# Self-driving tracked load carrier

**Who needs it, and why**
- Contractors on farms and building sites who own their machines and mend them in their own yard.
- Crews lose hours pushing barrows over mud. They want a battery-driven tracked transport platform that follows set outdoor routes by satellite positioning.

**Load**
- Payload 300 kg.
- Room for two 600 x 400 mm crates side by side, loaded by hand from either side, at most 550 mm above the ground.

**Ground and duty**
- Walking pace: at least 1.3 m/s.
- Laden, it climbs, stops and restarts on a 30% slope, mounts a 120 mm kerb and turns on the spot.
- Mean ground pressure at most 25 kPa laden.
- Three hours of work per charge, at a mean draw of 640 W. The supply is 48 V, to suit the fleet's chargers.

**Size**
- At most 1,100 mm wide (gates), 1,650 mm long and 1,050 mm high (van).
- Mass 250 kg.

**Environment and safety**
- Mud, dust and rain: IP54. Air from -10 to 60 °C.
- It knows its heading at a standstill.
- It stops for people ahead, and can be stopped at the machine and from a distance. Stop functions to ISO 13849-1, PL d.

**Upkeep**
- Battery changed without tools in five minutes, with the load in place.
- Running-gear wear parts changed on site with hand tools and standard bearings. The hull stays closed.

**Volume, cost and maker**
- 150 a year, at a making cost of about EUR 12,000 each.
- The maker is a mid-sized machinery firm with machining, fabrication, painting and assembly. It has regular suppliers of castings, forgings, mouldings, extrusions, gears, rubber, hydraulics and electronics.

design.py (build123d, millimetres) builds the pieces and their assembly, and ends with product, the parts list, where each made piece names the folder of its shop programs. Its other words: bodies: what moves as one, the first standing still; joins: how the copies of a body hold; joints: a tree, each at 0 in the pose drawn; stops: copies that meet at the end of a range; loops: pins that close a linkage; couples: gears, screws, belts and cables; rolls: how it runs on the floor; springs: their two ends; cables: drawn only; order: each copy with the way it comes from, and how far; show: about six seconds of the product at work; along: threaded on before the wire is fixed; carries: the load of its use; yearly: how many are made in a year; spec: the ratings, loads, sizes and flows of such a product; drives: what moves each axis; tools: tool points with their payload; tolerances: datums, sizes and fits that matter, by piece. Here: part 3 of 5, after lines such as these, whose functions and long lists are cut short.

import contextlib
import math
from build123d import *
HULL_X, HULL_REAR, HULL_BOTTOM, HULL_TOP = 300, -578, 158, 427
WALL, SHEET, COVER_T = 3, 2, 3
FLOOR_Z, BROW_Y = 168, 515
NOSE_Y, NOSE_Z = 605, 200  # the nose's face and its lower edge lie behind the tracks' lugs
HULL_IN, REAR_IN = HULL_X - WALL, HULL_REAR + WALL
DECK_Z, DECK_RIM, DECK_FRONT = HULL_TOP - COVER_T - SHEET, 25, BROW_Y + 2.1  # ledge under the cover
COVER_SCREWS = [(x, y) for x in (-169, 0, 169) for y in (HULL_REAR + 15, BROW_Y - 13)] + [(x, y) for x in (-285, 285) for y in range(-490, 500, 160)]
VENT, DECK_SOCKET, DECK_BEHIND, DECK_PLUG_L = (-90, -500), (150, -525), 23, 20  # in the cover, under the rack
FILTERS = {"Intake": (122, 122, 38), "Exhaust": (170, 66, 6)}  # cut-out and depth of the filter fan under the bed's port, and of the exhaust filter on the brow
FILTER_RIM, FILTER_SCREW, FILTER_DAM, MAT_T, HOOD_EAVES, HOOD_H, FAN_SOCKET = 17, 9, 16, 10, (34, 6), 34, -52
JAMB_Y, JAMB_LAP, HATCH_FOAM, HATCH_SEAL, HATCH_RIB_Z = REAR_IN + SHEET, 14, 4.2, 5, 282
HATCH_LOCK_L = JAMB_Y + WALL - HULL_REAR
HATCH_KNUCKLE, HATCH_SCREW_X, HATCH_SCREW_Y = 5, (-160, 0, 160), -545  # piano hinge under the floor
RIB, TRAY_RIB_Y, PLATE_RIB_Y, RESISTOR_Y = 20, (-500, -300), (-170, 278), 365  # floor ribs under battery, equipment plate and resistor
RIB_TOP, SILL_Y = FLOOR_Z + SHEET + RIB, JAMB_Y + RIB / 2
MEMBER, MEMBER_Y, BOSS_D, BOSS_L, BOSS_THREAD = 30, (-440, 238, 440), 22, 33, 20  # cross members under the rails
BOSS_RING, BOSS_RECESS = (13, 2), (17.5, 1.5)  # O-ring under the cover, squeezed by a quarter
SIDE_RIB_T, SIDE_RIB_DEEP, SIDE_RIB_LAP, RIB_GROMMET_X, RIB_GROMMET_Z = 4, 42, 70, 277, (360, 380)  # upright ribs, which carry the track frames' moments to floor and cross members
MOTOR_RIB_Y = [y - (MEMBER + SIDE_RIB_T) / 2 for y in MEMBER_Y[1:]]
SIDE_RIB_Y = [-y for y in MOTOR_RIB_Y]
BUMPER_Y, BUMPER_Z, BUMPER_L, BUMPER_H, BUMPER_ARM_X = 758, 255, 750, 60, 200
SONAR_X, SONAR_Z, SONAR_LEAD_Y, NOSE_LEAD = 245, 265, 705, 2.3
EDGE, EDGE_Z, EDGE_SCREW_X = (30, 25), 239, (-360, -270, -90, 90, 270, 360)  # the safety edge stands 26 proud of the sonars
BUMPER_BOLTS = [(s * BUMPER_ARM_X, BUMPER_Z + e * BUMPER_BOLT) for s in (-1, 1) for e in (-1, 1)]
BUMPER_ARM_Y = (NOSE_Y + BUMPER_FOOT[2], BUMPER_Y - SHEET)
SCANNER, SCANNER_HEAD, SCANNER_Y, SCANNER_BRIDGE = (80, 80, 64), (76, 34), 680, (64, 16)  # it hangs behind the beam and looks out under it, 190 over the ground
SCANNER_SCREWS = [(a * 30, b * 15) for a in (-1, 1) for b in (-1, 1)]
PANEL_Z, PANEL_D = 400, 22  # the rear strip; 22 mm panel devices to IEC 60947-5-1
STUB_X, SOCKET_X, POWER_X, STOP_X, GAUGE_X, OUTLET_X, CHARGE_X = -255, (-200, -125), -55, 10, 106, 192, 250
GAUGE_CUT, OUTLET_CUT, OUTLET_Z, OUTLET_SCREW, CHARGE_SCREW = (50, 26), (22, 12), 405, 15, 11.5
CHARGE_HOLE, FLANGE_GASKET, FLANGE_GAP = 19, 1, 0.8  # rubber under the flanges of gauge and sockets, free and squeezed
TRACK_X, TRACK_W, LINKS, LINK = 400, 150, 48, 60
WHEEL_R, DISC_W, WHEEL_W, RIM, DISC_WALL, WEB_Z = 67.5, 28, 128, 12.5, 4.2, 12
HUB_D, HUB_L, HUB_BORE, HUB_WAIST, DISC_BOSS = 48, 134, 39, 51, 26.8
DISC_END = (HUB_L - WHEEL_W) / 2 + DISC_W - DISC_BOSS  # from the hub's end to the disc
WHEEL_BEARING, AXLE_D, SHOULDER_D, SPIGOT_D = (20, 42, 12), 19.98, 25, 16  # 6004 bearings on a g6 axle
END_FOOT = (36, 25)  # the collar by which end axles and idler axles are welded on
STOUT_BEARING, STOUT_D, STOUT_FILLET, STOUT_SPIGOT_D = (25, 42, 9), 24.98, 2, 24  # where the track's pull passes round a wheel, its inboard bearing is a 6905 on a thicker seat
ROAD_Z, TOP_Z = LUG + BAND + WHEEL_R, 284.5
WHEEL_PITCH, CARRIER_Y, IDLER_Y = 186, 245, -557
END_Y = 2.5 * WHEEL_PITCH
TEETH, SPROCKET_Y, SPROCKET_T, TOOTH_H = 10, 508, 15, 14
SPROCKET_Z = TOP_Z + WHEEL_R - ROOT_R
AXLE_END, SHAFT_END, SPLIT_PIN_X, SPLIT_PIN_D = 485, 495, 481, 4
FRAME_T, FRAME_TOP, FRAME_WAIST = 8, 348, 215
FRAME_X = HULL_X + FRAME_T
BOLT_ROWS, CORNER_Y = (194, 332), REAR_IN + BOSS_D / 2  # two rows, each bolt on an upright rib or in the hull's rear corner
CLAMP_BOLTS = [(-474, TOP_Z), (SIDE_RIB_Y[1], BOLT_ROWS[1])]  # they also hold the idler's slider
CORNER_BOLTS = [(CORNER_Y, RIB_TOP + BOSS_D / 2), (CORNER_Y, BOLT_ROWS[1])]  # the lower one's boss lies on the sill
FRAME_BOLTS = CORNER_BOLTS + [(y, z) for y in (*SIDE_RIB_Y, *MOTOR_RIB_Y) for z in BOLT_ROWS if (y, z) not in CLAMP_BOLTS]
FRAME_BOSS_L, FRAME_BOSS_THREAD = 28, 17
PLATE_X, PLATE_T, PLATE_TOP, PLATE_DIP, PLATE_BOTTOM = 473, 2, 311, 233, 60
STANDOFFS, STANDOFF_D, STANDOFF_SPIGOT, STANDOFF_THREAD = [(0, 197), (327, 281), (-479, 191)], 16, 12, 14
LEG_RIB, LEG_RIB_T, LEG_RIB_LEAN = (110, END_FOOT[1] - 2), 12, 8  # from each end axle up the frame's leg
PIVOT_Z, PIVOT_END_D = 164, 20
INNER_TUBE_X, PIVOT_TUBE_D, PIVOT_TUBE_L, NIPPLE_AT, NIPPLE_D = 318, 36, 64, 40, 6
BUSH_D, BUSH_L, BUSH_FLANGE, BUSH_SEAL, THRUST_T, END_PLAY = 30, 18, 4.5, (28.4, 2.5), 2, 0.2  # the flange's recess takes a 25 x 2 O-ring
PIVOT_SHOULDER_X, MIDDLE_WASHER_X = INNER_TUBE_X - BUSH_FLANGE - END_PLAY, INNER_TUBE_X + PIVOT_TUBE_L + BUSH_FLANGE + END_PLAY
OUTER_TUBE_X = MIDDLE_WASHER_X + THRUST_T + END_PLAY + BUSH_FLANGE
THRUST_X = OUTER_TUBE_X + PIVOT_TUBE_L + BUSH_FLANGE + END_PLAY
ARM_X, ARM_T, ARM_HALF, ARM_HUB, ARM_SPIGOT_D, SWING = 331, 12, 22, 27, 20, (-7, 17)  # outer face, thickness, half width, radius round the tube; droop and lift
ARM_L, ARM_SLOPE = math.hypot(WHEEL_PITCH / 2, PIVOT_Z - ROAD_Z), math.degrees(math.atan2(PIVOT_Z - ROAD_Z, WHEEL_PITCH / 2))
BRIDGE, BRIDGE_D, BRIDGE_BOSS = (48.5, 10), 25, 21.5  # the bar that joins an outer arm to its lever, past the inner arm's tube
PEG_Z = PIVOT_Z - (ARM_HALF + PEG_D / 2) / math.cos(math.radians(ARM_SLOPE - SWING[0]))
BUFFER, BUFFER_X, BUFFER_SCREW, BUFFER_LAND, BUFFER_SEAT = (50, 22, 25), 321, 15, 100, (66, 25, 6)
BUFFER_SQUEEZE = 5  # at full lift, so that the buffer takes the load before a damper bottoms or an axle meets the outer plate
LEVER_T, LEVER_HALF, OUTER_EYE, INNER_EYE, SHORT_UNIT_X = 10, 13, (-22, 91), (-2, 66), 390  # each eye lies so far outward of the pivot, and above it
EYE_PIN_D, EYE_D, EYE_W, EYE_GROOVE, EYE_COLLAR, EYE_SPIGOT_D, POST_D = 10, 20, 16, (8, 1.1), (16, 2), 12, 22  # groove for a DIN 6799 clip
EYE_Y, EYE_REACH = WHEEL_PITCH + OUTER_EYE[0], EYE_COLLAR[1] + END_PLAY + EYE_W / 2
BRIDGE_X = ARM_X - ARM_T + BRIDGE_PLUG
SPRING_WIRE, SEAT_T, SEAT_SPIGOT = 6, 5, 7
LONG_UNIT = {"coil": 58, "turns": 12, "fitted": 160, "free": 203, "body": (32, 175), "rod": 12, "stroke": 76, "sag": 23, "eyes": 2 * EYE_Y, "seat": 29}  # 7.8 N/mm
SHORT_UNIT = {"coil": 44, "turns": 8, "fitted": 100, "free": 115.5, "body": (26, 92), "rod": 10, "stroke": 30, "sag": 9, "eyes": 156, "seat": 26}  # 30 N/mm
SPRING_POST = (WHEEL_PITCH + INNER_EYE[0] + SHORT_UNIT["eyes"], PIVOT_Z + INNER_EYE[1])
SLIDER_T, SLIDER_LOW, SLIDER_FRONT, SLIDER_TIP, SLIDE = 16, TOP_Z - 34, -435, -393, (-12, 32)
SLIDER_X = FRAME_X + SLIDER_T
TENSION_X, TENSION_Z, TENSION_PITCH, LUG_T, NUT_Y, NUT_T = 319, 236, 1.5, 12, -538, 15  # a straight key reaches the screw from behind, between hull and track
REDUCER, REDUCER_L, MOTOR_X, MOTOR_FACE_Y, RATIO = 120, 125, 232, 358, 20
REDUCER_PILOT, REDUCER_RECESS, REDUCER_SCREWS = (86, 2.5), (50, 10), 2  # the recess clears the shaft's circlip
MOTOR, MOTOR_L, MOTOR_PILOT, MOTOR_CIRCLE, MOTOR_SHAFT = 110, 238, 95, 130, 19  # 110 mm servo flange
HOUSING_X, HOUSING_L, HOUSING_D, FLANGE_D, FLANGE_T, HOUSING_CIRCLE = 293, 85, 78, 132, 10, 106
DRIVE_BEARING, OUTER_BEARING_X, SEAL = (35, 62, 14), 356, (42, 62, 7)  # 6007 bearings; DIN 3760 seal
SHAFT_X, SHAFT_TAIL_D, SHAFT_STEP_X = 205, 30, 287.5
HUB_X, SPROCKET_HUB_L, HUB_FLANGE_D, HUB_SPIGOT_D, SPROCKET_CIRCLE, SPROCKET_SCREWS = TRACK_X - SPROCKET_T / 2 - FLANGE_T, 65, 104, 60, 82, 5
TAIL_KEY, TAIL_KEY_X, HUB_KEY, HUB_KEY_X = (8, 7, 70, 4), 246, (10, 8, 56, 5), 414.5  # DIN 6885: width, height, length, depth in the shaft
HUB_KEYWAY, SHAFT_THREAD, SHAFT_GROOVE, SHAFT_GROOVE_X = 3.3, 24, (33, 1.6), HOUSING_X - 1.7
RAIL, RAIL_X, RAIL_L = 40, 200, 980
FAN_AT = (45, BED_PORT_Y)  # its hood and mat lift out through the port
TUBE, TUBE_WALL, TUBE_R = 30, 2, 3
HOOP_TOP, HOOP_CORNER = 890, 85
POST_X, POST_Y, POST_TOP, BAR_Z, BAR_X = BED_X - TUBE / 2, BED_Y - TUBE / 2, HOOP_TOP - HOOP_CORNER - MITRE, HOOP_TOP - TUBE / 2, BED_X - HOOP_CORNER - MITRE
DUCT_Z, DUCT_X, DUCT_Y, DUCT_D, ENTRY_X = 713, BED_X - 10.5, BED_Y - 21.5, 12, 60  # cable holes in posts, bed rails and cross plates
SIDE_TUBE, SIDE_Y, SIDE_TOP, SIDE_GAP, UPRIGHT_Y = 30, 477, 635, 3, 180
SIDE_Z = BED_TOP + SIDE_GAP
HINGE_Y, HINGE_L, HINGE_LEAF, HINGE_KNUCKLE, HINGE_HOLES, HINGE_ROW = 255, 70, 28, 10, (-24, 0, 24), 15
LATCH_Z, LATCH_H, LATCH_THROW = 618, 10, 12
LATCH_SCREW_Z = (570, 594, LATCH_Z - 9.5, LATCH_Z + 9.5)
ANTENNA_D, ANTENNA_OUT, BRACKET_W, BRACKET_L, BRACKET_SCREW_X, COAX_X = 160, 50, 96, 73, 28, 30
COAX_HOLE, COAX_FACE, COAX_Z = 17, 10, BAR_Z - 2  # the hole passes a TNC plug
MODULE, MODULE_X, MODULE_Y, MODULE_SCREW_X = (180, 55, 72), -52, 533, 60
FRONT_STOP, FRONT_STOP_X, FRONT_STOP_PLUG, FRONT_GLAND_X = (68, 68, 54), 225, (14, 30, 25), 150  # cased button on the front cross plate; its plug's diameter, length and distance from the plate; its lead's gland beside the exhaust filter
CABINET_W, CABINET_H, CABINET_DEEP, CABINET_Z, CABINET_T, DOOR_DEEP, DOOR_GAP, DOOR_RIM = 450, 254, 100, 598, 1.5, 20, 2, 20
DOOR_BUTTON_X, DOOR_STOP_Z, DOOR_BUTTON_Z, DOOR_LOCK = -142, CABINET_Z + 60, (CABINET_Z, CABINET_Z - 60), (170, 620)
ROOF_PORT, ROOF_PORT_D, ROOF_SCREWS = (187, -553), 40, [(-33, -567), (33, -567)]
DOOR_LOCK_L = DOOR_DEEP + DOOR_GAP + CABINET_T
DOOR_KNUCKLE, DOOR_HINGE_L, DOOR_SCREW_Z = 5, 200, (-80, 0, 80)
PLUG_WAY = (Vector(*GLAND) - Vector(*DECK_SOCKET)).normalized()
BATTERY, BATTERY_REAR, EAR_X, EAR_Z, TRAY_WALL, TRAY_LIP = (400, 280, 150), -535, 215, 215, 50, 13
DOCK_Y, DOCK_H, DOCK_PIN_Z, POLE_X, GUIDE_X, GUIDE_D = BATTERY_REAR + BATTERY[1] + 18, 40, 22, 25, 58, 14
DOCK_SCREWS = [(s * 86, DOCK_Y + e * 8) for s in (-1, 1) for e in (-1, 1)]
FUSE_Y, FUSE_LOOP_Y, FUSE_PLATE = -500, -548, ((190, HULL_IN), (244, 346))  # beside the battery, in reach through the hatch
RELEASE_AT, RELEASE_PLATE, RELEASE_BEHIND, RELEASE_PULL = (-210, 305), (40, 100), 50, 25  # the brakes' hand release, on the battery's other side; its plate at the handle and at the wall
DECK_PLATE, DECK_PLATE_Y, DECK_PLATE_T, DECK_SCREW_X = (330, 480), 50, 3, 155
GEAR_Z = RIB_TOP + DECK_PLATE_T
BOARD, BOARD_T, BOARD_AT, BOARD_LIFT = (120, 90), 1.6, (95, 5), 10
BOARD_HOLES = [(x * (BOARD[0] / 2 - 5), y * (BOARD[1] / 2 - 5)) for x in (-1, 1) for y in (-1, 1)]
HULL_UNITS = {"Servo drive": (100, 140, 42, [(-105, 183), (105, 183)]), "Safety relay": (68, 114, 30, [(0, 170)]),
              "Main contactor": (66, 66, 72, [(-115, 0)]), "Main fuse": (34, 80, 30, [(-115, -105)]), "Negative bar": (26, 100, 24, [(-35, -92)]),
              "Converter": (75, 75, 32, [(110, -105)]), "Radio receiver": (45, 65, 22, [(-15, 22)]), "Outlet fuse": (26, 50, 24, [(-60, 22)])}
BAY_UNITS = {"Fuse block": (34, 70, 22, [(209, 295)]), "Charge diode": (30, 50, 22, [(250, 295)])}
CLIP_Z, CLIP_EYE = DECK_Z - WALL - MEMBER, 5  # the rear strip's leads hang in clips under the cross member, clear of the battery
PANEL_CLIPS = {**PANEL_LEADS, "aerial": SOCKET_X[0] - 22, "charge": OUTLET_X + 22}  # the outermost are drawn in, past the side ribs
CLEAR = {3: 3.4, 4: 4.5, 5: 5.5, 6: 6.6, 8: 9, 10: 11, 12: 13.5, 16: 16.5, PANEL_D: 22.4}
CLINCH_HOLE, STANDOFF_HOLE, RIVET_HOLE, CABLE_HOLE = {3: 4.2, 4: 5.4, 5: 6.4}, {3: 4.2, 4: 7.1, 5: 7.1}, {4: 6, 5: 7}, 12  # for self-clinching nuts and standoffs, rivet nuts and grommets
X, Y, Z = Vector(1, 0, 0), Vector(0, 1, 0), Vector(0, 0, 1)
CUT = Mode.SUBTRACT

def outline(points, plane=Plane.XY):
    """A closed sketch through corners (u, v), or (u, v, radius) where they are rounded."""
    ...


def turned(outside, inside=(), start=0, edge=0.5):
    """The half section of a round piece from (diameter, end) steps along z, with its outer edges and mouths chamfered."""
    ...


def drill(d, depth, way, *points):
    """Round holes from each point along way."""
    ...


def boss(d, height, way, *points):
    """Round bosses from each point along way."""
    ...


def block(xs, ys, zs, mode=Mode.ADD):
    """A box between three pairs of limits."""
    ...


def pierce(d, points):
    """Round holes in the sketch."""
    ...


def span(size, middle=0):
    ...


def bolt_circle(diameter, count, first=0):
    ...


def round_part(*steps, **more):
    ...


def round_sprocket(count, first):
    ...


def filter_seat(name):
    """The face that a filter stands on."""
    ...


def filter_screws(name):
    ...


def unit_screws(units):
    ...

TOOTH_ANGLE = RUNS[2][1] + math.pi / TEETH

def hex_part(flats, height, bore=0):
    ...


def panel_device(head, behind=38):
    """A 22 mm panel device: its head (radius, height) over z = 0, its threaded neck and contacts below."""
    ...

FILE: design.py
def make_charge_socket():
    with BuildPart() as part:
        with BuildSketch():
            RectangleRounded(31, 31, 3)
            pierce(CLEAR[3], [(a * CHARGE_SCREW, b * CHARGE_SCREW) for a in (-1, 1) for b in (-1, 1)])
        extrude(amount=3)
        revolve(turned([(18.6, 3), (20, 16)], start=-16))
    return part.part


def make_gauge_gasket():
    with BuildPart() as part:
        with BuildSketch():
            RectangleRounded(GAUGE_CUT[0] + 5, GAUGE_CUT[1] + 4.5, 2)
            Rectangle(*GAUGE_CUT, mode=CUT)
        extrude(amount=FLANGE_GASKET)
    return part.part


def make_outlet_gasket():
    with BuildPart() as part:
        with BuildSketch():
            RectangleRounded(37.6, 18.6, 6)
            RectangleRounded(*OUTLET_CUT, 2, mode=CUT)
            pierce(3, [(s * OUTLET_SCREW, 0) for s in (-1, 1)])
        extrude(amount=FLANGE_GASKET)
    return part.part


def make_socket_gasket():
    with BuildPart() as part:
        with BuildSketch():
            RectangleRounded(30.6, 30.6, 3)
            pierce(CHARGE_HOLE, [(0, 0)])
            pierce(3, [(a * CHARGE_SCREW, b * CHARGE_SCREW) for a in (-1, 1) for b in (-1, 1)])
        extrude(amount=FLANGE_GASKET)
    return part.part


def make_charge_plug():
    with BuildPart() as part:
        revolve(turned([(25, 26), (20, 30), (19, 52), (24, 60)], start=8))
        drill(20, 8, Z, (0, 0, 8))
    return part.part

def make_charge_plug_boot():
    with BuildPart() as part:
        with BuildLine(Plane.YZ) as path:
            FilletPolyline((0, 60), (0, 91), (-62, 91), radius=28)
        with BuildSketch(Plane.XY.offset(60)):
            Circle(7)
        sweep(path=path.line)
    return part.part


def lock_spindle(length, head):
    """Turns in its body, with an 8 mm square for the tongue."""
    with BuildPart() as part:
        revolve(turned([(14, 0.1), (17, head)], start=-length - 0.1, edge=0))
        block(span(8), span(8), (-length - WALL + 0.1, -length))
        drill(5, 7.5, Z, (0, 0, -length - WALL + 0.1))
    return part.part


def make_door_lock_spindle():
    with BuildPart() as part:
        add(lock_spindle(DOOR_LOCK_L, 5.5))
        block(span(9), span(2), (4, 5.5), CUT)
    return part.part


def make_hatch_lock_spindle():
    """With a low wing for finger and thumb, which lies level when it is locked."""
    with BuildPart() as part:
        add(lock_spindle(HATCH_LOCK_L, 2.2))
        extrude(outline([(-13, 2.2), (13, 2.2), (13, 11, 4), (-13, 11, 4)], Plane.YZ), 2.5, both=True)
    return part.part


def make_lock_tongue():
    """Its edges are ramped, to draw the door onto its gasket."""
    with BuildPart() as part:
        with BuildSketch():
            with Locations((18, 0)):
                SlotCenterToCenter(36, 20)
            Rectangle(8.2, 8.2, mode=CUT)
        extrude(amount=WALL)
        for s in (-1, 1):
            extrude(outline([(s * 2, WALL), (s * 10, WALL - 2.4), (s * 10, WALL)], Plane.YZ.offset(14)), 36, dir=X, mode=CUT)
    return part.part


def make_hatch_lock():
    return round_part([(PANEL_D, 0), (28, 2)], [(14.1, 0), (17.1, 2)], start=0.2 - HATCH_LOCK_L, edge=0)


def make_door_lock():
    with BuildPart() as part:
        with BuildSketch(), Locations((0, CABINET_Z - DOOR_LOCK[1])):
            SlotOverall(90, 31, rotation=90)
        extrude(amount=5)
        chamfer(part.faces().sort_by(Axis.Z)[-1].edges(), 2)
        with BuildSketch(Plane.XY.offset(4)), Locations((0, -34)):
            SlotOverall(46, 18, rotation=90)
        extrude(amount=1, mode=CUT)
        add(round_part([(PANEL_D, 2)], [(14.1, 2)], start=0.2 - DOOR_LOCK_L, edge=0))
        drill(17.1, 6, Z, (0, 0, 0))
    return part.part


def hinge_half(length, leaf, knuckle, t, fixed, holes=(), hole=0, way=1):
    """Half a hinge about z. The leaf runs along way * x with its back on y = -knuckle / 2; the fixed half has the end knuckles and the pin."""
    r, middle = knuckle / 2, length / 3
    with BuildPart() as part:
        block((0, way * leaf), (-r, t - r), span(length))
        Cylinder(r, length)
        for z in ([span(middle + 0.4)] if fixed else [(-length / 2, -middle / 2), (middle / 2, length / 2)]):
            block(span(knuckle + 1), span(knuckle + 1), z, CUT)
        Cylinder(r / 2 + (0 if fixed else 0.05), length, mode=Mode.ADD if fixed else CUT)
        if holes:
            drill(hole, t, Y, *[(way * x, -r, z) for x, z in holes])
    return part.part


def make_side_hinge_base():
    with BuildPart() as part:
        add(hinge_half(HINGE_L, HINGE_LEAF, HINGE_KNUCKLE, 2, True, [(HINGE_ROW, z) for z in HINGE_HOLES], CLEAR[5], -1))
        for end in (-1, 1):  # the pin's tips
            boss(6, 7, end * Z, (0, 0, end * HINGE_L / 2))
    return part.part


def make_side_hinge_leaf():
    return hinge_half(HINGE_L, HINGE_LEAF, HINGE_KNUCKLE, 2, False, [(HINGE_ROW, z) for z in HINGE_HOLES], CLEAR[5])


def make_door_hinge_base():
    return hinge_half(DOOR_HINGE_L, 14, DOOR_KNUCKLE, 1, True, [(8 + DOOR_GAP / 2, z) for z in DOOR_SCREW_Z], CLEAR[3], -1)


def make_door_hinge_leaf():
    return hinge_half(DOOR_HINGE_L, 14, DOOR_KNUCKLE, 1, False)


HATCH_AXIS = (HULL_REAR + SHEET + HATCH_KNUCKLE / 2, FLOOR_Z - HATCH_KNUCKLE / 2)


def make_hatch_hinge_base():
    return hinge_half(400, 36, HATCH_KNUCKLE, 1, True, [(HATCH_SCREW_Y - HATCH_AXIS[0], x) for x in HATCH_SCREW_X], CLEAR[5])


def make_hatch_hinge_leaf():
    return hinge_half(400, 14, HATCH_KNUCKLE, 1, False, way=-1)


def make_side_latch():
    """Its base lies on z = 0 with y upward; the bolt runs along x."""
    with BuildPart() as part:
        block(span(19), (SIDE_Z + 2 - LATCH_Z, 0), (0, 2))
        block(span(24), span(28), (0, LATCH_H))
        block(span(24), span(8.2), (0.5, 7.1), CUT)
        block(span(LATCH_THROW + 5.2), span(5.2), (7, LATCH_H), CUT)
        drill(CLEAR[4], LATCH_H, Z, *[(0, z - LATCH_Z, 0) for z in LATCH_SCREW_Z])
    return part.part


def make_side_latch_bolt():
    with BuildPart() as part:
        block((-12, POST_Y - SIDE_Y + LATCH_THROW - 2), span(8), (0.6, 7))
        boss(5, 8, Z, (LATCH_THROW / 2, 0, 7))
    return part.part


def make_antenna_base():
    r = ANTENNA_D / 2
    with BuildPart() as part:
        revolve(outline([(0, 0), (19, 0), (19, 9), (25, 20), (40, 33), (r - 2, 36), (r - 2, 38), (0, 38)], Plane.XZ))
        boss(11, 18, Z, (COAX_X, 0, COAX_FACE))  # TNC socket
        drill(15.9, 20, Z, (0, 0, 0))  # 5/8-11 survey thread
    return part.part


def make_antenna_dome():
    r = ANTENNA_D / 2
    with BuildPart() as part:
        revolve(outline([(0, 38), (r, 38), (r, 41), (r - 2.5, 44), (r - 3.5, 57, 7), (r / 2, 62, 200), (0, 62)], Plane.XZ))
    return part.part


def make_antenna_plug():
    """An angled TNC plug under the socket's face, z = 0; its lead leaves along x."""
    drop = COAX_Z - HOOP_TOP - COAX_FACE
    with BuildPart() as part:
        revolve(turned([(10, -11), (14.5, 5)], start=drop - 5))
        boss(6, 14, X, (0, 0, drop))
        drill(11, 5, Z, (0, 0, 0))
    return part.part


def make_antenna_bolt():
    with BuildPart() as part:
        add(hex_part(23.8, 10))
        boss(15.9, 19, -Z, (0, 0, 0))
    return part.part


def module_shell(near, far):
    with BuildPart() as part:
        with BuildSketch(Plane.XZ.offset(-near)), Locations((0, 3 + MODULE[2] / 2)):
            RectangleRounded(MODULE[0], MODULE[2], 7)
        extrude(amount=far - near, dir=Y)
    return part.part


def make_ranging_module():
    width, deep, height = MODULE
    with BuildPart() as part:
        add(module_shell(-deep / 2, 10))
        fillet(part.faces().sort_by(Axis.Y)[0].edges(), 3)
        for s in (-1, 1):
            block(span(30, s * MODULE_SCREW_X), (-deep / 2 + 3, 9), (0, 4))
            drill(5, 4, Y, *[(s * (width / 2 - 13), -deep / 2, 3 + z) for z in (9, height - 9)])
            drill(20, 0.6, Y, (s * (width / 2 - 14), -deep / 2, 3 + height / 2))
            drill(20, 0.6, -s * X, (s * width / 2, -9, 3 + height / 2))
            drill(4, 9, Z, (s * MODULE_SCREW_X, 0, 0))
        boss(9, 12, Z, (-ENTRY_X - MODULE_X, 0, -8))
    return part.part


def make_ranging_module_lid():
    with BuildPart() as part:
        add(module_shell(10, MODULE[1] / 2))
        fillet(part.faces().sort_by(Axis.Y)[-1].edges(), 3)
    return part.part


def make_cable_gland():
    with BuildPart() as part:
        add(hex_part(19, 3.5))
        revolve(turned([(16, 0), (15.2, 5.5), (21.2, 25)], start=-8))
        drill(10, 33, Z, (0, 0, -8))
    return part.part


def make_vent():
    with BuildPart() as part:
        add(hex_part(19, 7))
        boss(16, 8, -Z, (0, 0, 0))
    return part.part


def make_deck_socket():
    """A coupler, with a thread for a plug on each side of the cover."""
    return panel_device([(14, 0), (14, 3), (9, 3), (9, 12), (0, 12)], DECK_BEHIND)


def make_deck_plug():
    """It screws on under the deck socket, whose end is z = 0."""
    with BuildPart() as part:
        revolve(turned([(18, -8), (24, 7)], start=-DECK_PLUG_L))
        drill(19, 7, Z, (0, 0, 0))
    return part.part


def make_cabinet_plug():
    """It screws on to the deck socket; its lead leaves along x."""
    with BuildPart() as part:
        revolve(turned([(24, 14), (21, 26)], start=4))
        boss(12, 26, X, (0, 0, 19))
        drill(18, 8, Z, (0, 0, 4))
    return part.part


def make_modem_aerial():
    with BuildPart() as part:
        r = ROOF_PORT_D / 2
        revolve(outline([(0, -16), (r - 1, -16), (r - 1, -6), (r + 0.7, -CABINET_T), (r, -CABINET_T), (r, 0), (r + 1.5, 0), (r + 1.5, 1), (0, 1)], Plane.XZ))
        drill(ROOF_PORT_D - 3, 5, -Z, (0, 0, 1))
    return part.part


def make_cable_clip():
    """Stuck to z = 0; the cables run along y."""
    with BuildPart() as part:
        block(span(19), span(19), (0, 1.5))
        block(span(13), span(8), (0, 10))
        block(span(10), span(8), (1.5, 8.5), CUT)
    return part.part


def grommet(hole, wall, cable=0):
    """With a cable's diameter, it is a membrane that seals on that cable."""
    return round_part([(hole + 1.6, -wall), (hole, 0), (hole + 4, 1.5)], [(cable or hole - 3, 1.5)], start=-wall - 1.5, edge=0)


def make_nose_grommet():
    """Hollow behind a membrane that seals on two leads."""
    with BuildPart() as part:
        add(grommet(CABLE_HOLE, SHEET))
        boss(CABLE_HOLE, 1.5, Z, (0, 0, 0))
        drill(4, 1.5, Z, *[(0, e * NOSE_LEAD, 0) for e in (-1, 1)])
    return part.part


def make_rib_grommet():
    return grommet(CABLE_HOLE, SIDE_RIB_T)


def make_floor_grommet():
    return grommet(CABLE_HOLE, CABINET_T, 3)


def make_cabinet_grommet():
    return grommet(CABLE_HOLE, SHEET + CABINET_T, 3)


def make_duct_sleeve():
    return round_part([(DUCT_D - 0.1, 0), (DUCT_D + 5, 1.5)], [(DUCT_D - 1.6, 1.5)], start=-35)


def make_tube_grommet():
    return grommet(CABLE_HOLE, TUBE_WALL)


def make_hoop_grommet():
    return grommet(CABLE_HOLE, TUBE_WALL + SHEET)


# ---------------------------------------------------------------- where each copy stands, and the order of assembly

places, bodies, order, benches = {}, {"frame": []}, [], []
joins, joints, couples, loops, springs, stops, drives = [], [], [], [], [], [], []
SIDES = {-1: "left", 1: "right"}
STANDARDS = {"Cap screw": "ISO4762", "Button screw": "ISO7380", "Hex bolt": "ISO4017"}


def at(x, y, z, up=Z, right=None):
    """A place whose z points along up and whose x along right."""
    return Plane((x, y, z), x_dir=right, z_dir=up).location


def along(x, y, z, length, outward):
    """The place of a tube: its x along its length, its y outward."""
    return at(x, y, z, length.cross(outward), length)


def axial(s, x, y, z, turn=0):
    """The place of a round piece on side s, its z pointing outward."""
    return at(s * x, y, z, s * X, (0, math.cos(turn), math.sin(turn)))


def sideways(s, x, thickness, y=0, z=0):
    """The place of a plate drawn in y and z, with its inner face at x on side s."""
    return at(x if s > 0 else -x - thickness, y, z, X, Y)


def rearward(x, y, z, right=X):
    return at(x, y, z, -Y, right)


def put(piece, place, body="frame"):
    if piece.startswith((*STANDARDS, "Hinge screw")) and "," not in piece:  # screws are locked against shaking: by a patch where they touch plastics or are often undone
        piece += ", nylon patch" if "M3" in piece or "M4" in piece else ", thread lock"
    places.setdefault(piece, []).append(place)
    bodies.setdefault(body, []).append(name := f"{piece}-{len(places[piece])}")
    return name


def step(copies, *moves, **more):
    """One step of the assembly; moves lead from the copies' place outward."""
    way = {"from": list(moves[0].normalized()), "travel": moves[0].length} if len(moves) == 1 else {"path": [list(move) for move in moves]} if moves else {}
    (benches[-1] if benches else order).append({"put": list(copies), **way, **more})


def fit(piece, place, *moves, body="frame", **joined):
    """Places one copy in a step of its own, and joins it (weld=, press=, glue= ...) to the copies named."""
    step([name := put(piece, place, body)], *moves)
    joins.extend([name, other, kind] for kind, others in joined.items() for other in ([others] if isinstance(others, str) else others))
    return name


def screws(piece, points, way, body="frame", travel=30, then=()):
    step(names := [put(piece, at(*point, way), body) for point in points], way * travel, *then)
    return names


def inserts(piece, points, way, host, kind="press", body="frame", travel=20):
    """Clinch nuts, rivet nuts or grommets, set into the host from the side way."""
    # a rivet nut is upset behind the wall ("crimp"), and a clinch nut's shank is locked in by the sheet ("press")
    joins.extend([name, host, kind] for name in screws(piece, points, way, body, travel))


@contextlib.contextmanager
def bench(name):
    """What is built aside, to go in later as "@name"."""
    benches.append([])
    yield "@" + name
    order.append({"group": name, "steps": benches.pop()})


def joint(name, on, point, axis, kind="hinge", **more):
    joints.append({"name": name, "type": kind, "on": on, "moves": name, "at": list(point), "axis": list(axis), **more})


def panel(piece, point, out, wall, body="frame"):
    """A 22 mm device from outside, and its nut from inside."""
    fit(piece, at(*point, out, X), out * 60, body=body)
    fit("Panel nut", at(*(Vector(point) - out * wall), -out, X), -out * 45, body=body)


def cam_lock(piece, name, place, length, wall, on):
    out = Plane(place).z_dir
    step(lock := [put(piece, place, on), put(piece + " spindle", place, name)], out * 50)
    fit("Panel nut", place * at(0, 0, -wall, -Z, X), -out * 40, body=on)
    fit("Lock tongue", place * Pos(0, 0, -length - WALL - 0.1), -out * 20, body=name)
    fit("Button screw M5x6", place * at(0, 0, -length - WALL - 0.1, -Z), -out * 20, body=name)
    joint(name, on, place.position, out, range=[0, 90], holds_by=lock)


def mount_units(units, plate):
    out = Plane(plate).z_dir
    for name, (_, _, _, spots) in units.items():
        for x, y in spots:
            fit(name, plate * Pos(x, y), out * 80)
    screws("Cap screw M4x8", [(plate * Pos(x, y, 3)).position for x, y in unit_screws(units)], out, travel=80)


def weld_hull():
    floor = fit("Hull floor", Location())
    inserts("Clinch nut M5", [(x, HATCH_SCREW_Y, FLOOR_Z + SHEET) for x in HATCH_SCREW_X], Z, floor)
    inserts("Clinch nut M4", [filter_seat("Exhaust").from_local_coords((*spot, -SHEET)) for spot in filter_screws("Exhaust")], -filter_seat("Exhaust").z_dir, floor)
    walls = [fit("Hull side", sideways(s, HULL_IN, WALL), s * X * 50, weld=floor) for s in SIDES]
    ribs = {y: fit("Floor rib", at(0, y, RIB_TOP - RIB / 2, Z, X), Z * 300, weld=[floor, *walls]) for y in (*TRAY_RIB_Y, *PLATE_RIB_Y, RESISTOR_Y, SILL_Y)}
    uprights, corners = {}, []
    for s, wall in zip(SIDES, walls):
        bosses = {(y, z): put("Frame boss", axial(s, HULL_IN - FRAME_BOSS_L, y, z)) for y, z in FRAME_BOLTS + CLAMP_BOLTS}
        step(bosses.values(), -s * X * 40)
        joins.extend([name, wall, "weld"] for name in bosses.values())
        corners += [bosses[spot] for spot in CORNER_BOLTS]
        joins.append([corners[-2], ribs[SILL_Y], "weld"])
        for piece, stations in (("Side rib", SIDE_RIB_Y), ("Motor rib", MOTOR_RIB_Y)):
            for y in stations:
                uprights[s, y] = fit(piece, at(0, y + s * SIDE_RIB_T / 2, 0, -s * Y, s * X), -s * X * 40, Z * 300, weld=[wall, floor, *(bosses[y, z] for z in BOLT_ROWS)])
    step(bosses := [put("Frame boss", at(x, NOSE_Y - SHEET - FRAME_BOSS_L, z, Y)) for x, z in BUMPER_BOLTS], -Y * 120)
    joins.extend([name, floor, "weld"] for name in bosses)
    with bench("tray") as group:
        tray = fit("Battery tray", Pos(0, BATTERY_REAR, RIB_TOP), weld=[ribs[y] for y in (*TRAY_RIB_Y, SILL_Y)])
        inserts("Clinch nut M5", [(s * EAR_X, BATTERY_REAR + SHEET, EAR_Z) for s in SIDES], Y, tray)
        inserts("Clinch nut M5", [(x, y, RIB_TOP) for x, y in DOCK_SCREWS], -Z, tray)
    step([group], Z * 300)
    with bench("fuse plate") as group:
        plate = fit("Fuse plate", rearward(0, FUSE_Y + SHEET, 0), weld=walls[1])
        inserts("Clinch nut M4", [(x, FUSE_Y + SHEET, z) for x, z in unit_screws(BAY_UNITS)], Y, plate)
    step([group], Z * 200)
    fit("Release plate", rearward(0, FUSE_Y + WALL, 0), Z * 200, weld=walls[0])
    for y, station in zip(MEMBER_Y, (SIDE_RIB_Y[1], *MOTOR_RIB_Y)):
        member = fit("Cross member", at(0, y, DECK_Z - WALL - MEMBER / 2, Z, X), Z * 60, weld=[*walls, *(uprights[s, station] for s in SIDES)])
        for s in SIDES:
            fit("Rack boss", Pos(s * RAIL_X, y, DECK_Z - WALL - MEMBER + TUBE_WALL), Z * 60, weld=member)
    with bench("ledge") as group:
        ledge = fit("Deck frame", Pos(0, 0, DECK_Z - WALL), weld=[*walls, floor, *(uprights[s, SIDE_RIB_Y[0]] for s in SIDES)])
        step(standoffs := [put("Cover standoff", Pos(x, y, DECK_Z - WALL)) for x, y in COVER_SCREWS], -Z * 20)
        joins.extend([name, ledge, "press"] for name in standoffs)
    step([group], -Y * 20, Z * 40)
    jamb = fit("Hatch jamb", rearward(0, JAMB_Y + WALL, 0), -Y * 50, weld=ribs[SILL_Y])
    spacer = fit("Jamb spacer", rearward(0, JAMB_Y, 0), -Y * 50, weld=[jamb, ribs[SILL_Y]])
    fit("Rear wall", rearward(0, REAR_IN, 0), -Y * 50, weld=[*walls, floor, ledge, spacer, *corners])
    for y in (*PLATE_RIB_Y, RESISTOR_Y):
        inserts("Rivet nut M5", [(s * DECK_SCREW_X, y, RIB_TOP) for s in SIDES], Z, ribs[y], "crimp", travel=250)
    for s, y in ((1, SIDE_RIB_Y[0]), (1, SIDE_RIB_Y[1]), (-1, SIDE_RIB_Y[0])):
        for z in RIB_GROMMET_Z:
            fit("Rib grommet", at(s * RIB_GROMMET_X, y + SIDE_RIB_T / 2, z, Y), Y * 20, -s * X * 60, Z * 100, snap=uprights[s, y])
    for s in SIDES:
        fit("Nose grommet", at(s * BUMPER_ARM_X, NOSE_Y, BUMPER_Z, Y, X), Y * 20, snap=floor)
    fit("Cable gland", at(0, NOSE_Y, BUMPER_Z, Y), Y * 30)
    fit("Gland nut", rearward(0, NOSE_Y - SHEET, BUMPER_Z), -Y * 220, Z * 220)
    brow = filter_seat("Exhaust")
    fit("Cable gland", brow.location * Pos(FRONT_GLAND_X, 0, 0), brow.z_dir * 30)
    fit("Gland nut", brow.location * at(FRONT_GLAND_X, 0, -SHEET, -Z), -brow.z_dir * 60, -Y * 180, Z * 220)
    return jamb


def fit_bumper():
    top = BUMPER_Z + MEMBER / 2
    with bench("bumper") as group:
        beam = fit("Bumper beam", rearward(0, BUMPER_Y, BUMPER_Z))
        arms = {s: fit("Bumper arm", along(s * BUMPER_ARM_X, sum(BUMPER_ARM_Y) / 2, BUMPER_Z, Y, s * X), -Y * 50, weld=beam) for s in SIDES}
        fit("Scanner bridge", Pos(0, SCANNER_Y, top), Z * 50, weld=arms.values())
        for s, arm in arms.items():
            fit("Bumper foot", rearward(s * BUMPER_ARM_X, BUMPER_ARM_Y[0], BUMPER_Z), -Y * 50, weld=arm)
        for s, arm in arms.items():
            inserts("Tube grommet", [(s * (BUMPER_ARM_X + MEMBER / 2), SONAR_LEAD_Y, BUMPER_Z)], s * X, arm, "snap")
            inserts("Tube grommet", [(s * SONAR_X, BUMPER_Y, EDGE_Z + 1)], Y, beam, "snap")
            panel("Ultrasonic sensor", (s * SONAR_X, BUMPER_Y, SONAR_Z), Y, SHEET)
        fit("Safety edge", at(0, BUMPER_Y, EDGE_Z, Y, X), Y * 30)
        screws("Button screw M5x8", [(x, BUMPER_Y - SHEET, EDGE_Z) for x in EDGE_SCREW_X], -Y, travel=50)
        step([put("Safety scanner", Pos(0, SCANNER_Y, top)), put("Safety scanner window", Pos(0, SCANNER_Y, top))], -Z * 80)
        screws("Button screw M5x10", [(x, SCANNER_Y + y, top + SHEET) for x, y in SCANNER_SCREWS], Z)
    step([group], Y * 50)
    screws("Hex bolt M10x25", [(x, BUMPER_ARM_Y[0], z) for x, z in BUMPER_BOLTS], Y, travel=200)


def fit_wheel(s, name, on, y, z, turn):
    """A twin wheel on its axle; returns its outer disc."""
    out, inner, width, stout = s * X, TRACK_X - HUB_L / 2, WHEEL_BEARING[2], abs(y) >= END_Y
    if stout:
        fit("Fillet ring", axial(s, inner, y, z), out * 170, body=on)
    with bench(name) as wheel:
        hub = fit("Wheel hub", axial(s, inner, y, z), body=name)
        for end in (-1, 1):
            bearing, wide = ("Stout bearing", STOUT_BEARING[2]) if stout and end < 0 else ("Wheel bearing", width)
            seat = axial(s, TRACK_X + end * (HUB_L - width) / 2 + width / 2 - wide, y, z)
            step([put(bearing + " inner", seat, on), race := put(bearing + " outer", seat, name)], end * out * 30)
            joins.append([race, hub, "press"])
            disc = fit("Wheel disc", at(s * (TRACK_X + end * (WHEEL_W / 2 - DISC_W)), y, z, end * out, (0, math.cos(turn), math.sin(turn))), end * out * 40, body=name, press=hub)
            fit("Disc ring", at(s * (TRACK_X + end * (HUB_L / 2 - DISC_END + 0.05)), y, z, end * out), end * out * 20, body=name)
    step([wheel], out * 170)
    fit("Wheel circlip", axial(s, inner + HUB_L + 0.25, y, z), out * 50, body=on)
    joint(name, on, (s * TRACK_X, y, z), X)
    return disc


def buffer_place(s, e, way):
    """The free face of the buffer that an arm squeezes at full lift; way is 1 for the outer arm and -1 for the inner."""
    point, normal = (v.rotate(Axis.Z, SWING[1] - ARM_SLOPE) for v in (Vector(BUFFER_LAND, ARM_HALF - BUFFER_SQUEEZE), Y))
    up = Vector(0, e * way * normal.X, normal.Y)
    return at(s * BUFFER_X, e * (WHEEL_PITCH + way * point.X), PIVOT_Z + point.Y, up, (s * X).cross(up))


def weld_track_frame(s):
    """Returns the rebound peg and the buffer of each arm."""
    out = s * X
    with bench(f"{SIDES[s]} track frame") as group:  # in a jig that holds the shafts' tips; spigots are plug-welded from behind and dressed flush, and every axle, pivot, post, peg and stand-off has a 4 mm fillet in front too
        frame = fit("Track frame", sideways(s, HULL_X, FRAME_T))
        stub = lambda piece, y, z: fit(piece, axial(s, FRAME_X, y, z, math.pi if piece in ("End axle", "Pivot shaft") else 0), out * 30, weld=frame)
        faces, pegs, limits = {(e, way): buffer_place(s, e, way) for e in (-1, 1) for way in (-1, 1)}, {}, {}
        for e in (-1, 1):
            end = stub("End axle", e * END_Y, ROAD_Z)
            stub("Pivot shaft", e * WHEEL_PITCH, PIVOT_Z)
            stub("Carrier axle", e * CARRIER_Y, TOP_Z)
            stub("Spring post", e * SPRING_POST[0], SPRING_POST[1])
            pegs[e] = stub("Rebound peg", e * WHEEL_PITCH, PEG_Z)
            up = Z.rotate(Axis.X, e * LEG_RIB_LEAN)
            fit("Leg rib", along(s * FRAME_X, e * END_Y, ROAD_Z, up, out) * Pos(END_FOOT[0] / 2, 0, -LEG_RIB_T / 2), out * 30, weld=[frame, end])
        for face in faces.values():
            fit("Buffer seat", face * Pos(0, 0, BUFFER[2]), out * 30, weld=frame)
        standoffs = [stub("Plate standoff", y, z) for y, z in STANDOFFS]
        fit("Spring shelf", at(s * FRAME_X, 0, STANDOFFS[0][1] + STANDOFF_D / 2, Z, -s * Y), Z * 150, weld=[frame, standoffs[0]])
        fit("Tension lug", at(s * TENSION_X, REAR_IN + LUG_T * (s > 0), TENSION_Z, -s * Y, out), out * 50, weld=frame)
        for (e, way), face in faces.items():
            limits[e, way] = pegs[e], fit("Bump stop", face * Pos(0, 0, BUFFER[2]), out * 30)
            screws("Button screw M6x12", [(face * Pos(x, 0, BUFFER[2] + BUFFER_SEAT[2])).position for x in (-BUFFER_SCREW, BUFFER_SCREW)], Plane(face).z_dir, travel=15)
    step([group], out * 100)
    screws("Hex bolt M10x25", [(s * FRAME_X, y, z) for y, z in FRAME_BOLTS], out, travel=200)
    return limits


def fit_tensioner(s):
    out, name, screw = s * X, f"{SIDES[s]} idler slide", f"{SIDES[s]} tension screw"
    with bench(name) as group:
        slider = fit("Idler slider", sideways(s, FRAME_X, SLIDER_T), body=name)
        nut = fit("Slider nut", at(s * TENSION_X, NUT_Y + NUT_T * (s > 0), TENSION_Z, -s * Y, out), -Z * 30, body=name, weld=slider)
        fit("Idler axle", axial(s, SLIDER_X, IDLER_Y, TOP_Z), out * 30, body=name, weld=slider)
    step([group], out * 200)
    washers = screws("Clamp washer", [(s * SLIDER_X, y, z) for y, z in CLAMP_BOLTS], out)
    clamps = screws("Hex bolt M10x40, nylon patch", [(s * (SLIDER_X + 2), y, z) for y, z in CLAMP_BOLTS], out, travel=50)
    fit("Tension lock nut", at(s * TENSION_X, REAR_IN + LUG_T + END_PLAY, TENSION_Z, Y, Z), out * 50, body=screw)  # the screw's thrust collar
    bolt = fit("Cap screw M10x90, fully threaded", rearward(s * TENSION_X, REAR_IN, TENSION_Z), -Y * 115, body=screw)
    joint(screw, "frame", (s * TENSION_X, REAR_IN, TENSION_Z), Y, range=[-360 * travel / TENSION_PITCH for travel in SLIDE[::-1]])
    joint(name, "frame", (s * SLIDER_X, IDLER_Y, TOP_Z), Y, "slide", range=list(SLIDE), holds_by=[washers[0], slider])  # forward slackens the track; rearward takes up its stretch
    couples.append({"follows": name, "drive": screw, "ratio": -TENSION_PITCH / 360, "between": [nut, bolt]})
    stops.extend({"joint": name, "at": travel, "between": [slider, clamps[0]]} for travel in SLIDE)
    return name


def fit_arm(s, e, way, limits):
    """A wheel's arm with its tube and lever; way is 1 for the outer arm of a pivot and -1 for the inner. Returns its body."""
    out, y, outer = s * X, e * WHEEL_PITCH, way > 0
    name, tube_x, eye = f"{SIDES[s]} {'front' if e > 0 else 'rear'} {'outer' if outer else 'inner'} arm", OUTER_TUBE_X if outer else INNER_TUBE_X, OUTER_EYE if outer else INNER_EYE
    lever_x = TRACK_X + EYE_REACH if outer else SHORT_UNIT_X - EYE_REACH  # the face that carries the eye's pin
    plate = lambda x, thickness, hand: at(s * x - hand * thickness / 2, y, PIVOT_Z, hand * X, hand * Y)
    with bench(name) as group:
        tube = fit("Pivot tube", seat := axial(s, tube_x, y, PIVOT_Z, -math.pi / 2), body=name)
        bell = fit("Spring lever" if outer else "Inner lever", plate(lever_x + way * LEVER_T / 2, LEVER_T, e), out * 70, body=name, weld=tube)
        fit("Eye pin", at(s * lever_x, y + e * eye[0], PIVOT_Z + eye[1], -way * out), -way * out * 20, body=name, weld=bell)
        root = fit("Arm bridge", axial(s, BRIDGE_X, y + e * BRIDGE[0], PIVOT_Z + BRIDGE[1]), -out * 30, body=name, weld=bell) if outer else tube
        arm = fit("Outer arm" if outer else "Inner arm", plate(ARM_X - ARM_T / 2, ARM_T, e * way) * Rot(0, 0, -ARM_SLOPE), -out * 30, body=name, weld=root)
        fit("Wheel axle", axial(s, ARM_X, y + e * way * WHEEL_PITCH / 2, ROAD_Z), out * 30, body=name, weld=arm)
        fit("Grease nipple", seat * at(PIVOT_TUBE_D / 2, 0, NIPPLE_AT, X), -Z * 20, body=name, press=tube)
        for end in (-1, 1):
            mouth = seat * at(0, 0, (1 + end) * PIVOT_TUBE_L / 2, -end * Z)
            fit("Pivot bush", mouth, end * out * 40, body=name, press=tube)
            fit("Pivot seal", mouth * Pos(0, 0, BUSH_SEAL[1] / 2 - BUSH_FLANGE), end * out * 20, body=name)
    step([group], out * 200)
    fit("Pivot washer", axial(s, THRUST_X if outer else MIDDLE_WASHER_X, y, PIVOT_Z), out * 120)
    joint(name, "frame", (s * TRACK_X, y, PIVOT_Z), e * way * X, range=list(SWING))
    stops.extend({"joint": name, "at": angle, "between": [arm, other]} for angle, other in zip(SWING, limits[e, way]))
    return name


def fit_spring(name, unit, eye, way, on, to, side, *moves):
    """A coil-over from an eye on an arm, along way, to an eye on another body; it goes on its pins from side."""
    tube, rod, far = f"{name} tube", f"{name} rod", eye + way * unit["eyes"]
    damper, spring = ("Damper", "Bogie spring") if unit is LONG_UNIT else ("Arm damper", "Arm spring")
    fixed = far - way * unit["seat"]
    set_seat = fixed - way * unit["fitted"]
    with bench(tube) as group:
        step([put(damper + " body", at(*eye, way, X), tube), put(damper + " rod", at(*far, -way, X), rod)])
        copy = fit(spring, at(*set_seat, way), -way * unit["eyes"])
        fit(damper + " collar", at(*(set_seat - way * SEAT_T), way, X), -way * unit["eyes"] / 2, body=tube)
    step([group], side * 22, *moves)
    for point, body in ((eye, on), (far, to)):
        fit("Eye clip", at(*(point + side * (EYE_W / 2 + END_PLAY + 0.05)), side, -Z), Z * 15, body=body)
    joint(tube, on, eye, way.cross(Z), range=[SWING[0] - 2, SWING[1] + 2])  # it stays nearly level as the arm swings
    joint(rod, tube, (eye + far) / 2, -way, "slide", range=[-unit["sag"], unit["stroke"] - unit["sag"]])
    loops.append({"between": [rod, to], "at": list(far), "axis": list(X)})
    springs.append({"copy": copy, "from": [tube, list(set_seat)], "to": [rod, list(fixed)]})

def fit_suspension(s, limits):
    """Returns the bodies of the four arms, from the front."""
    out, arms = s * X, {}
    for e, end in ((1, "front"), (-1, "rear")):
        arms[e, -1] = fit_arm(s, e, -1, limits)
        fit_spring(f"{SIDES[s]} {end} spring", SHORT_UNIT, Vector(s * SHORT_UNIT_X, e * (WHEEL_PITCH + INNER_EYE[0]), SPRING_POST[1]), e * Y, arms[e, -1], "frame", out, -Z * 40, out * 120)
        arms[e, 1] = fit_arm(s, e, 1, limits)
        fit("Pivot circlip", axial(s, THRUST_X + THRUST_T + 0.05, e * WHEEL_PITCH, PIVOT_Z), out * 50)
    fit_spring(f"{SIDES[s]} spring", LONG_UNIT, Vector(s * TRACK_X, EYE_Y, PIVOT_Z + OUTER_EYE[1]), -Y, arms[1, 1], arms[-1, 1], -out, Z * 120)
    return [arms[key] for key in ((1, 1), (1, -1), (-1, -1), (-1, 1))]


def fit_drive(s):
    """Motor and reducer inside the hull; bearing housing, shaft and sprocket outside. Returns the sprocket."""
    out, name, rotor = s * X, f"{SIDES[s]} sprocket", f"{SIDES[s]} rotor"
    on_shaft = lambda x: axial(s, x, SPROCKET_Y, SPROCKET_Z, TOOTH_ANGLE)
    flange = at(s * MOTOR_X, MOTOR_FACE_Y, SPROCKET_Z, Y, -X)
    with bench(f"{SIDES[s]} gear motor") as gear_motor:
        step([case := put("Reducer housing", at(s * HULL_IN, SPROCKET_Y, SPROCKET_Z, out, -s * Z)), output := put("Reducer output", on_shaft(HULL_IN), name), pinion := put("Reducer input", flange, rotor)])
        step([motor := put("Motor", flange), shaft := put("Motor shaft", flange, rotor)], -Y * 60)
        screws("Cap screw M8x25", [(s * MOTOR_X + x, MOTOR_FACE_Y - 12, SPROCKET_Z + z) for x, z in bolt_circle(MOTOR_CIRCLE, 4, 45)], -Y, travel=240)
    step([gear_motor], -out * 60, Z * 35, -Y * 360, Z * 250)
    joins.append([case, f"Hull side-{1 + (s > 0)}", "glue"])  # a film of flange sealant, which only seals and parts again
    screws("Button screw M6x12", [(s * HULL_X, y, z) for y, z in round_sprocket(REDUCER_SCREWS, 90)], out)  # they keep the gear motor on its pilot while the final drive is off
    with bench(f"{SIDES[s]} final drive") as final_drive:
        housing = fit("Bearing housing", axial(s, HOUSING_X, SPROCKET_Y, SPROCKET_Z))
        races = []
        for x, end in ((HOUSING_X, -1), (OUTER_BEARING_X, 1)):
            step(rings := [put("Drive bearing inner", on_shaft(x), name), put("Drive bearing outer", on_shaft(x))], end * out * 40)
            joins.append([rings[1], housing, "press"])
            races.append(rings[0])
            if end < 0:
                fit("Bearing sleeve", on_shaft(x + DRIVE_BEARING[2]), out * 90, body=name)
        fit("Shaft seal", on_shaft(HOUSING_X + HOUSING_L - SEAL[2]), out * 30, press=housing)
        fit("Drive shaft", on_shaft(SHAFT_X), out * 190, body=name, press=races)
        fit("Shaft circlip", on_shaft(SHAFT_GROOVE_X + 0.05), -out * 100, body=name)
        key_way = Plane(on_shaft(0)).x_dir
        for piece, (_, _, _, deep), x, d in (("Reducer key", TAIL_KEY, TAIL_KEY_X, SHAFT_TAIL_D), ("Sprocket key", HUB_KEY, HUB_KEY_X, DRIVE_BEARING[0])):
            fit(piece, on_shaft(x) * at(d / 2 - deep, 0, 0, X, Z), key_way * 60, body=name)
    step([final_drive], out * 150)
    screws("Cap screw M10x35", [(s * (FRAME_X + FLANGE_T), y, z) for y, z in round_sprocket(4, 45)], out, travel=120)
    fit("Sprocket hub", on_shaft(HUB_X), out * 80, body=name)
    sprocket = fit("Sprocket", on_shaft(HUB_X + FLANGE_T), out * 120, body=name)
    screws("Cap screw M8x25", [(on_shaft(HUB_X + FLANGE_T + SPROCKET_T) * Pos(x, y)).position for x, y in bolt_circle(SPROCKET_CIRCLE, SPROCKET_SCREWS)], out, name, 50)
    fit("End washer", on_shaft(HUB_X + SPROCKET_HUB_L), out * 30, body=name)
    fit("Hex bolt M12x25", on_shaft(HUB_X + SPROCKET_HUB_L + FRAME_T), out * 40, body=name)
    joint(name, "frame", (s * TRACK_X, SPROCKET_Y, SPROCKET_Z), -X)
    joint(rotor, "frame", flange.position, Y)
    couples.append({"follows": rotor, "drive": name, "ratio": RATIO, "between": [pinion, output], "unit": True})
    drives.append({"joint": name, "by": [motor, shaft], "rated": 86, "peak": 240, "speed": 900, "brake": True})
    return sprocket


def fit_track_unit(s):
    out, side = s * X, SIDES[s]
    limits = weld_track_frame(s)
    sprocket = fit_drive(s)
    slide = fit_tensioner(s)
    wheels = lambda stations: {name: fit_wheel(s, f"{side} {name}", on, y, z, math.radians(turn + 35)) for name, on, y, z, turn in stations}
    discs = wheels([("idler", slide, IDLER_Y, TOP_Z, 60), ("rear roller", "frame", -CARRIER_Y, TOP_Z, 70), ("front roller", "frame", CARRIER_Y, TOP_Z, 55)])
    arms = fit_suspension(s, limits)
    discs.update(wheels((f"road wheel {k + 1}", on, END_Y - k * WHEEL_PITCH, ROAD_Z, 0 if k else 30) for k, on in enumerate(("frame", *arms, "frame"))))
    step([track := put("Track", Pos(s * TRACK_X, 0, 0))], in_place="wound")
    couples.extend({"follows": f"{side} {name}", "drive": f"{side} sprocket", "between": [disc, sprocket], "belt": track} for name, disc in discs.items())
    fit("Outer plate", sideways(s, PLATE_X, PLATE_T), out * 50)
    screws("Plate screw", [(s * (PLATE_X + PLATE_T), y, z) for y, z in STANDOFFS], out)
    for y, z in [(e * y, z) for e in (-1, 1) for y, z in ((END_Y, ROAD_Z), (WHEEL_PITCH, PIVOT_Z))]:
        fit("Plate washer", axial(s, PLATE_X + PLATE_T, y, z), out * 30)
        fit("Split pin", at(s * SPLIT_PIN_X, y, z, Z, Y), Z * 40)
    return discs


def fit_filter(name, piece):
    """Gasket, base, mat, and the hood with its thumb screw."""
    face = filter_seat(name)
    out, seat = face.z_dir, face.offset(FLANGE_GAP).location
    fit(name + " gasket", face.location, out * 20)
    fit(piece, seat, out * 60)
    screws("Button screw M4x10", [(seat * Pos(*spot, 3)).position for spot in filter_screws(name)], out)
    fit(name + " mat", seat, out * 40)
    fit(name + " hood", seat, out * 40)
    fit("Thumb screw", seat * Pos(0, 0, HOOD_H), out * 20)


def fit_electrics():
    with bench("equipment") as group:
        plate = fit("Equipment plate", Pos(0, 0, RIB_TOP))
        inserts("Clinch nut M4", [(x, y, RIB_TOP) for x, y in unit_screws(HULL_UNITS)], -Z, plate)
        holes = [(BOARD_AT[0] + x, BOARD_AT[1] + y) for x, y in BOARD_HOLES]
        for x, y in holes:
            fit("Board standoff", Pos(x, y, RIB_TOP), -Z * 20, press=plate)
        fit("Controller board", Pos(*BOARD_AT, RIB_TOP + BOARD_LIFT), Z * 30)
        screws("Cap screw M3x6", [(x, y, RIB_TOP + BOARD_LIFT + BOARD_T) for x, y in holes], Z)
        mount_units(HULL_UNITS, Pos(0, 0, GEAR_Z))
    step([group], Z * 50, -Y * 225, Z * 250)
    screws("Button screw M5x10", [(s * DECK_SCREW_X, y, GEAR_Z) for s in SIDES for y in PLATE_RIB_Y], Z, travel=250)
    fit("Braking resistor", Pos(0, RESISTOR_Y, RIB_TOP), Z * 100, -Y * 60, Z * 150)
    screws("Button screw M5x10", [(s * DECK_SCREW_X, RESISTOR_Y, RIB_TOP + WALL) for s in SIDES], Z, travel=250)
    seat = rearward(RELEASE_AT[0], FUSE_Y, RELEASE_AT[1])
    step(release := [put("Brake release", seat), put("Brake release handle", seat, "brake release")], -Y * 150)
    fit("Panel nut", at(RELEASE_AT[0], FUSE_Y + WALL, RELEASE_AT[1], Y, X), Y * 120, Z * 150)
    joint("brake release", "frame", seat.position, -Y, "slide", range=[0, RELEASE_PULL], after={"hatch lock": 90, "hatch": 148}, holds_by=release)  # its spring keeps it home, and draws it back when it is let go
    fit("Battery socket", Pos(0, DOCK_Y, RIB_TOP + SHEET), Z * 250)
    screws("Button screw M5x10", [(x, y, RIB_TOP + SHEET + 4) for x, y in DOCK_SCREWS], Z, travel=250)
    for name, (_, _, _, [(x, z)]) in BAY_UNITS.items():
        fit(name, rearward(x, FUSE_Y, z), -Y * 10, Z * 200)
    screws("Cap screw M4x8", [(x, FUSE_Y - 3, z) for x, z in unit_screws(BAY_UNITS)], -Y, travel=35, then=[Z * 200])
    for piece, x in (("Capped socket", SOCKET_X[0]), ("Capped socket", SOCKET_X[1]), ("Metal button", POWER_X), ("Stop button", STOP_X)):
        panel(piece, (x, HULL_REAR, PANEL_Z), -Y, WALL)
    fit("Radio aerial", rearward(STUB_X, HULL_REAR, PANEL_Z), -Y * 30)
    fit("Aerial nut", at(STUB_X, REAR_IN, PANEL_Z, Y), Y * 45, Z * 60)
    for piece, x, z in (("Gauge gasket", GAUGE_X, PANEL_Z), ("Outlet gasket", OUTLET_X, OUTLET_Z), ("Socket gasket", CHARGE_X, PANEL_Z)):
        fit(piece, rearward(x, HULL_REAR, z), -Y * 20)
    flanges = HULL_REAR - FLANGE_GAP
    fit("Charge gauge", rearward(GAUGE_X, flanges, PANEL_Z), -Y * 40, snap="Rear wall-1")
    fit("Power outlet", rearward(OUTLET_X, flanges, OUTLET_Z), -Y * 40)
    fit("Charge socket", charge := rearward(CHARGE_X, flanges, PANEL_Z), -Y * 40)
    corners = [(CHARGE_X + a * CHARGE_SCREW, PANEL_Z + b * CHARGE_SCREW) for a in (-1, 1) for b in (-1, 1)]
    screws("Button screw M3x8", [(x, flanges - 3, z) for x, z in corners + [(OUTLET_X + s * OUTLET_SCREW, OUTLET_Z) for s in SIDES]], -Y)
    step([put("Charge plug", charge), put("Charge plug boot", charge)], -Y * 30)
    for x in PANEL_CLIPS.values():
        fit("Cable clip", at(x, MEMBER_Y[0], CLIP_Z, -Z, X), -Z * 15, Y * 80, Z * 100, glue="Cross member-1")
    fit("Cover gasket", Pos(0, 0, DECK_Z), Z * 30, glue="Deck frame-1")
    screws("Boss ring", [(s * RAIL_X, y, HULL_TOP - COVER_T - BOSS_RECESS[1] + BOSS_RING[1] / 2) for s in SIDES for y in MEMBER_Y], Z)
    with bench("cover") as group:
        cover = fit("Top cover", Pos(0, 0, HULL_TOP - COVER_T))
        inserts("Clinch nut M4", [filter_seat("Intake").from_local_coords((*spot, -COVER_T)) for spot in filter_screws("Intake")], -Z, cover)
        fit_filter("Intake", "Filter fan")
        panel("Deck socket", (*DECK_SOCKET, HULL_TOP), Z, COVER_T)
        fit("Vent", Pos(*VENT, HULL_TOP), Z * 30)
        fit("Gland nut", at(*VENT, HULL_TOP - COVER_T, -Z), -Z * 30)
    step([group], Z * 50)
    screws("Button screw M5x8", [(x, y, HULL_TOP) for x, y in COVER_SCREWS], Z)
    fit("Deck plug", Pos(*DECK_SOCKET, HULL_TOP - DECK_BEHIND), -Z * 75, -Y * 120)  # both are in reach through the hatch, while the battery is out
    fit("Fan plug", Pos(FAN_AT[0] + FAN_SOCKET, FAN_AT[1] + FAN_SOCKET, HULL_TOP + FLANGE_GAP - FILTERS["Intake"][2] - 7), -Z * 60, -Y * 300)
    fit_filter("Exhaust", "Exhaust filter")
    fit("Cabinet plug", at(*DECK_SOCKET, HULL_TOP, Z, PLUG_WAY), Z * 30)
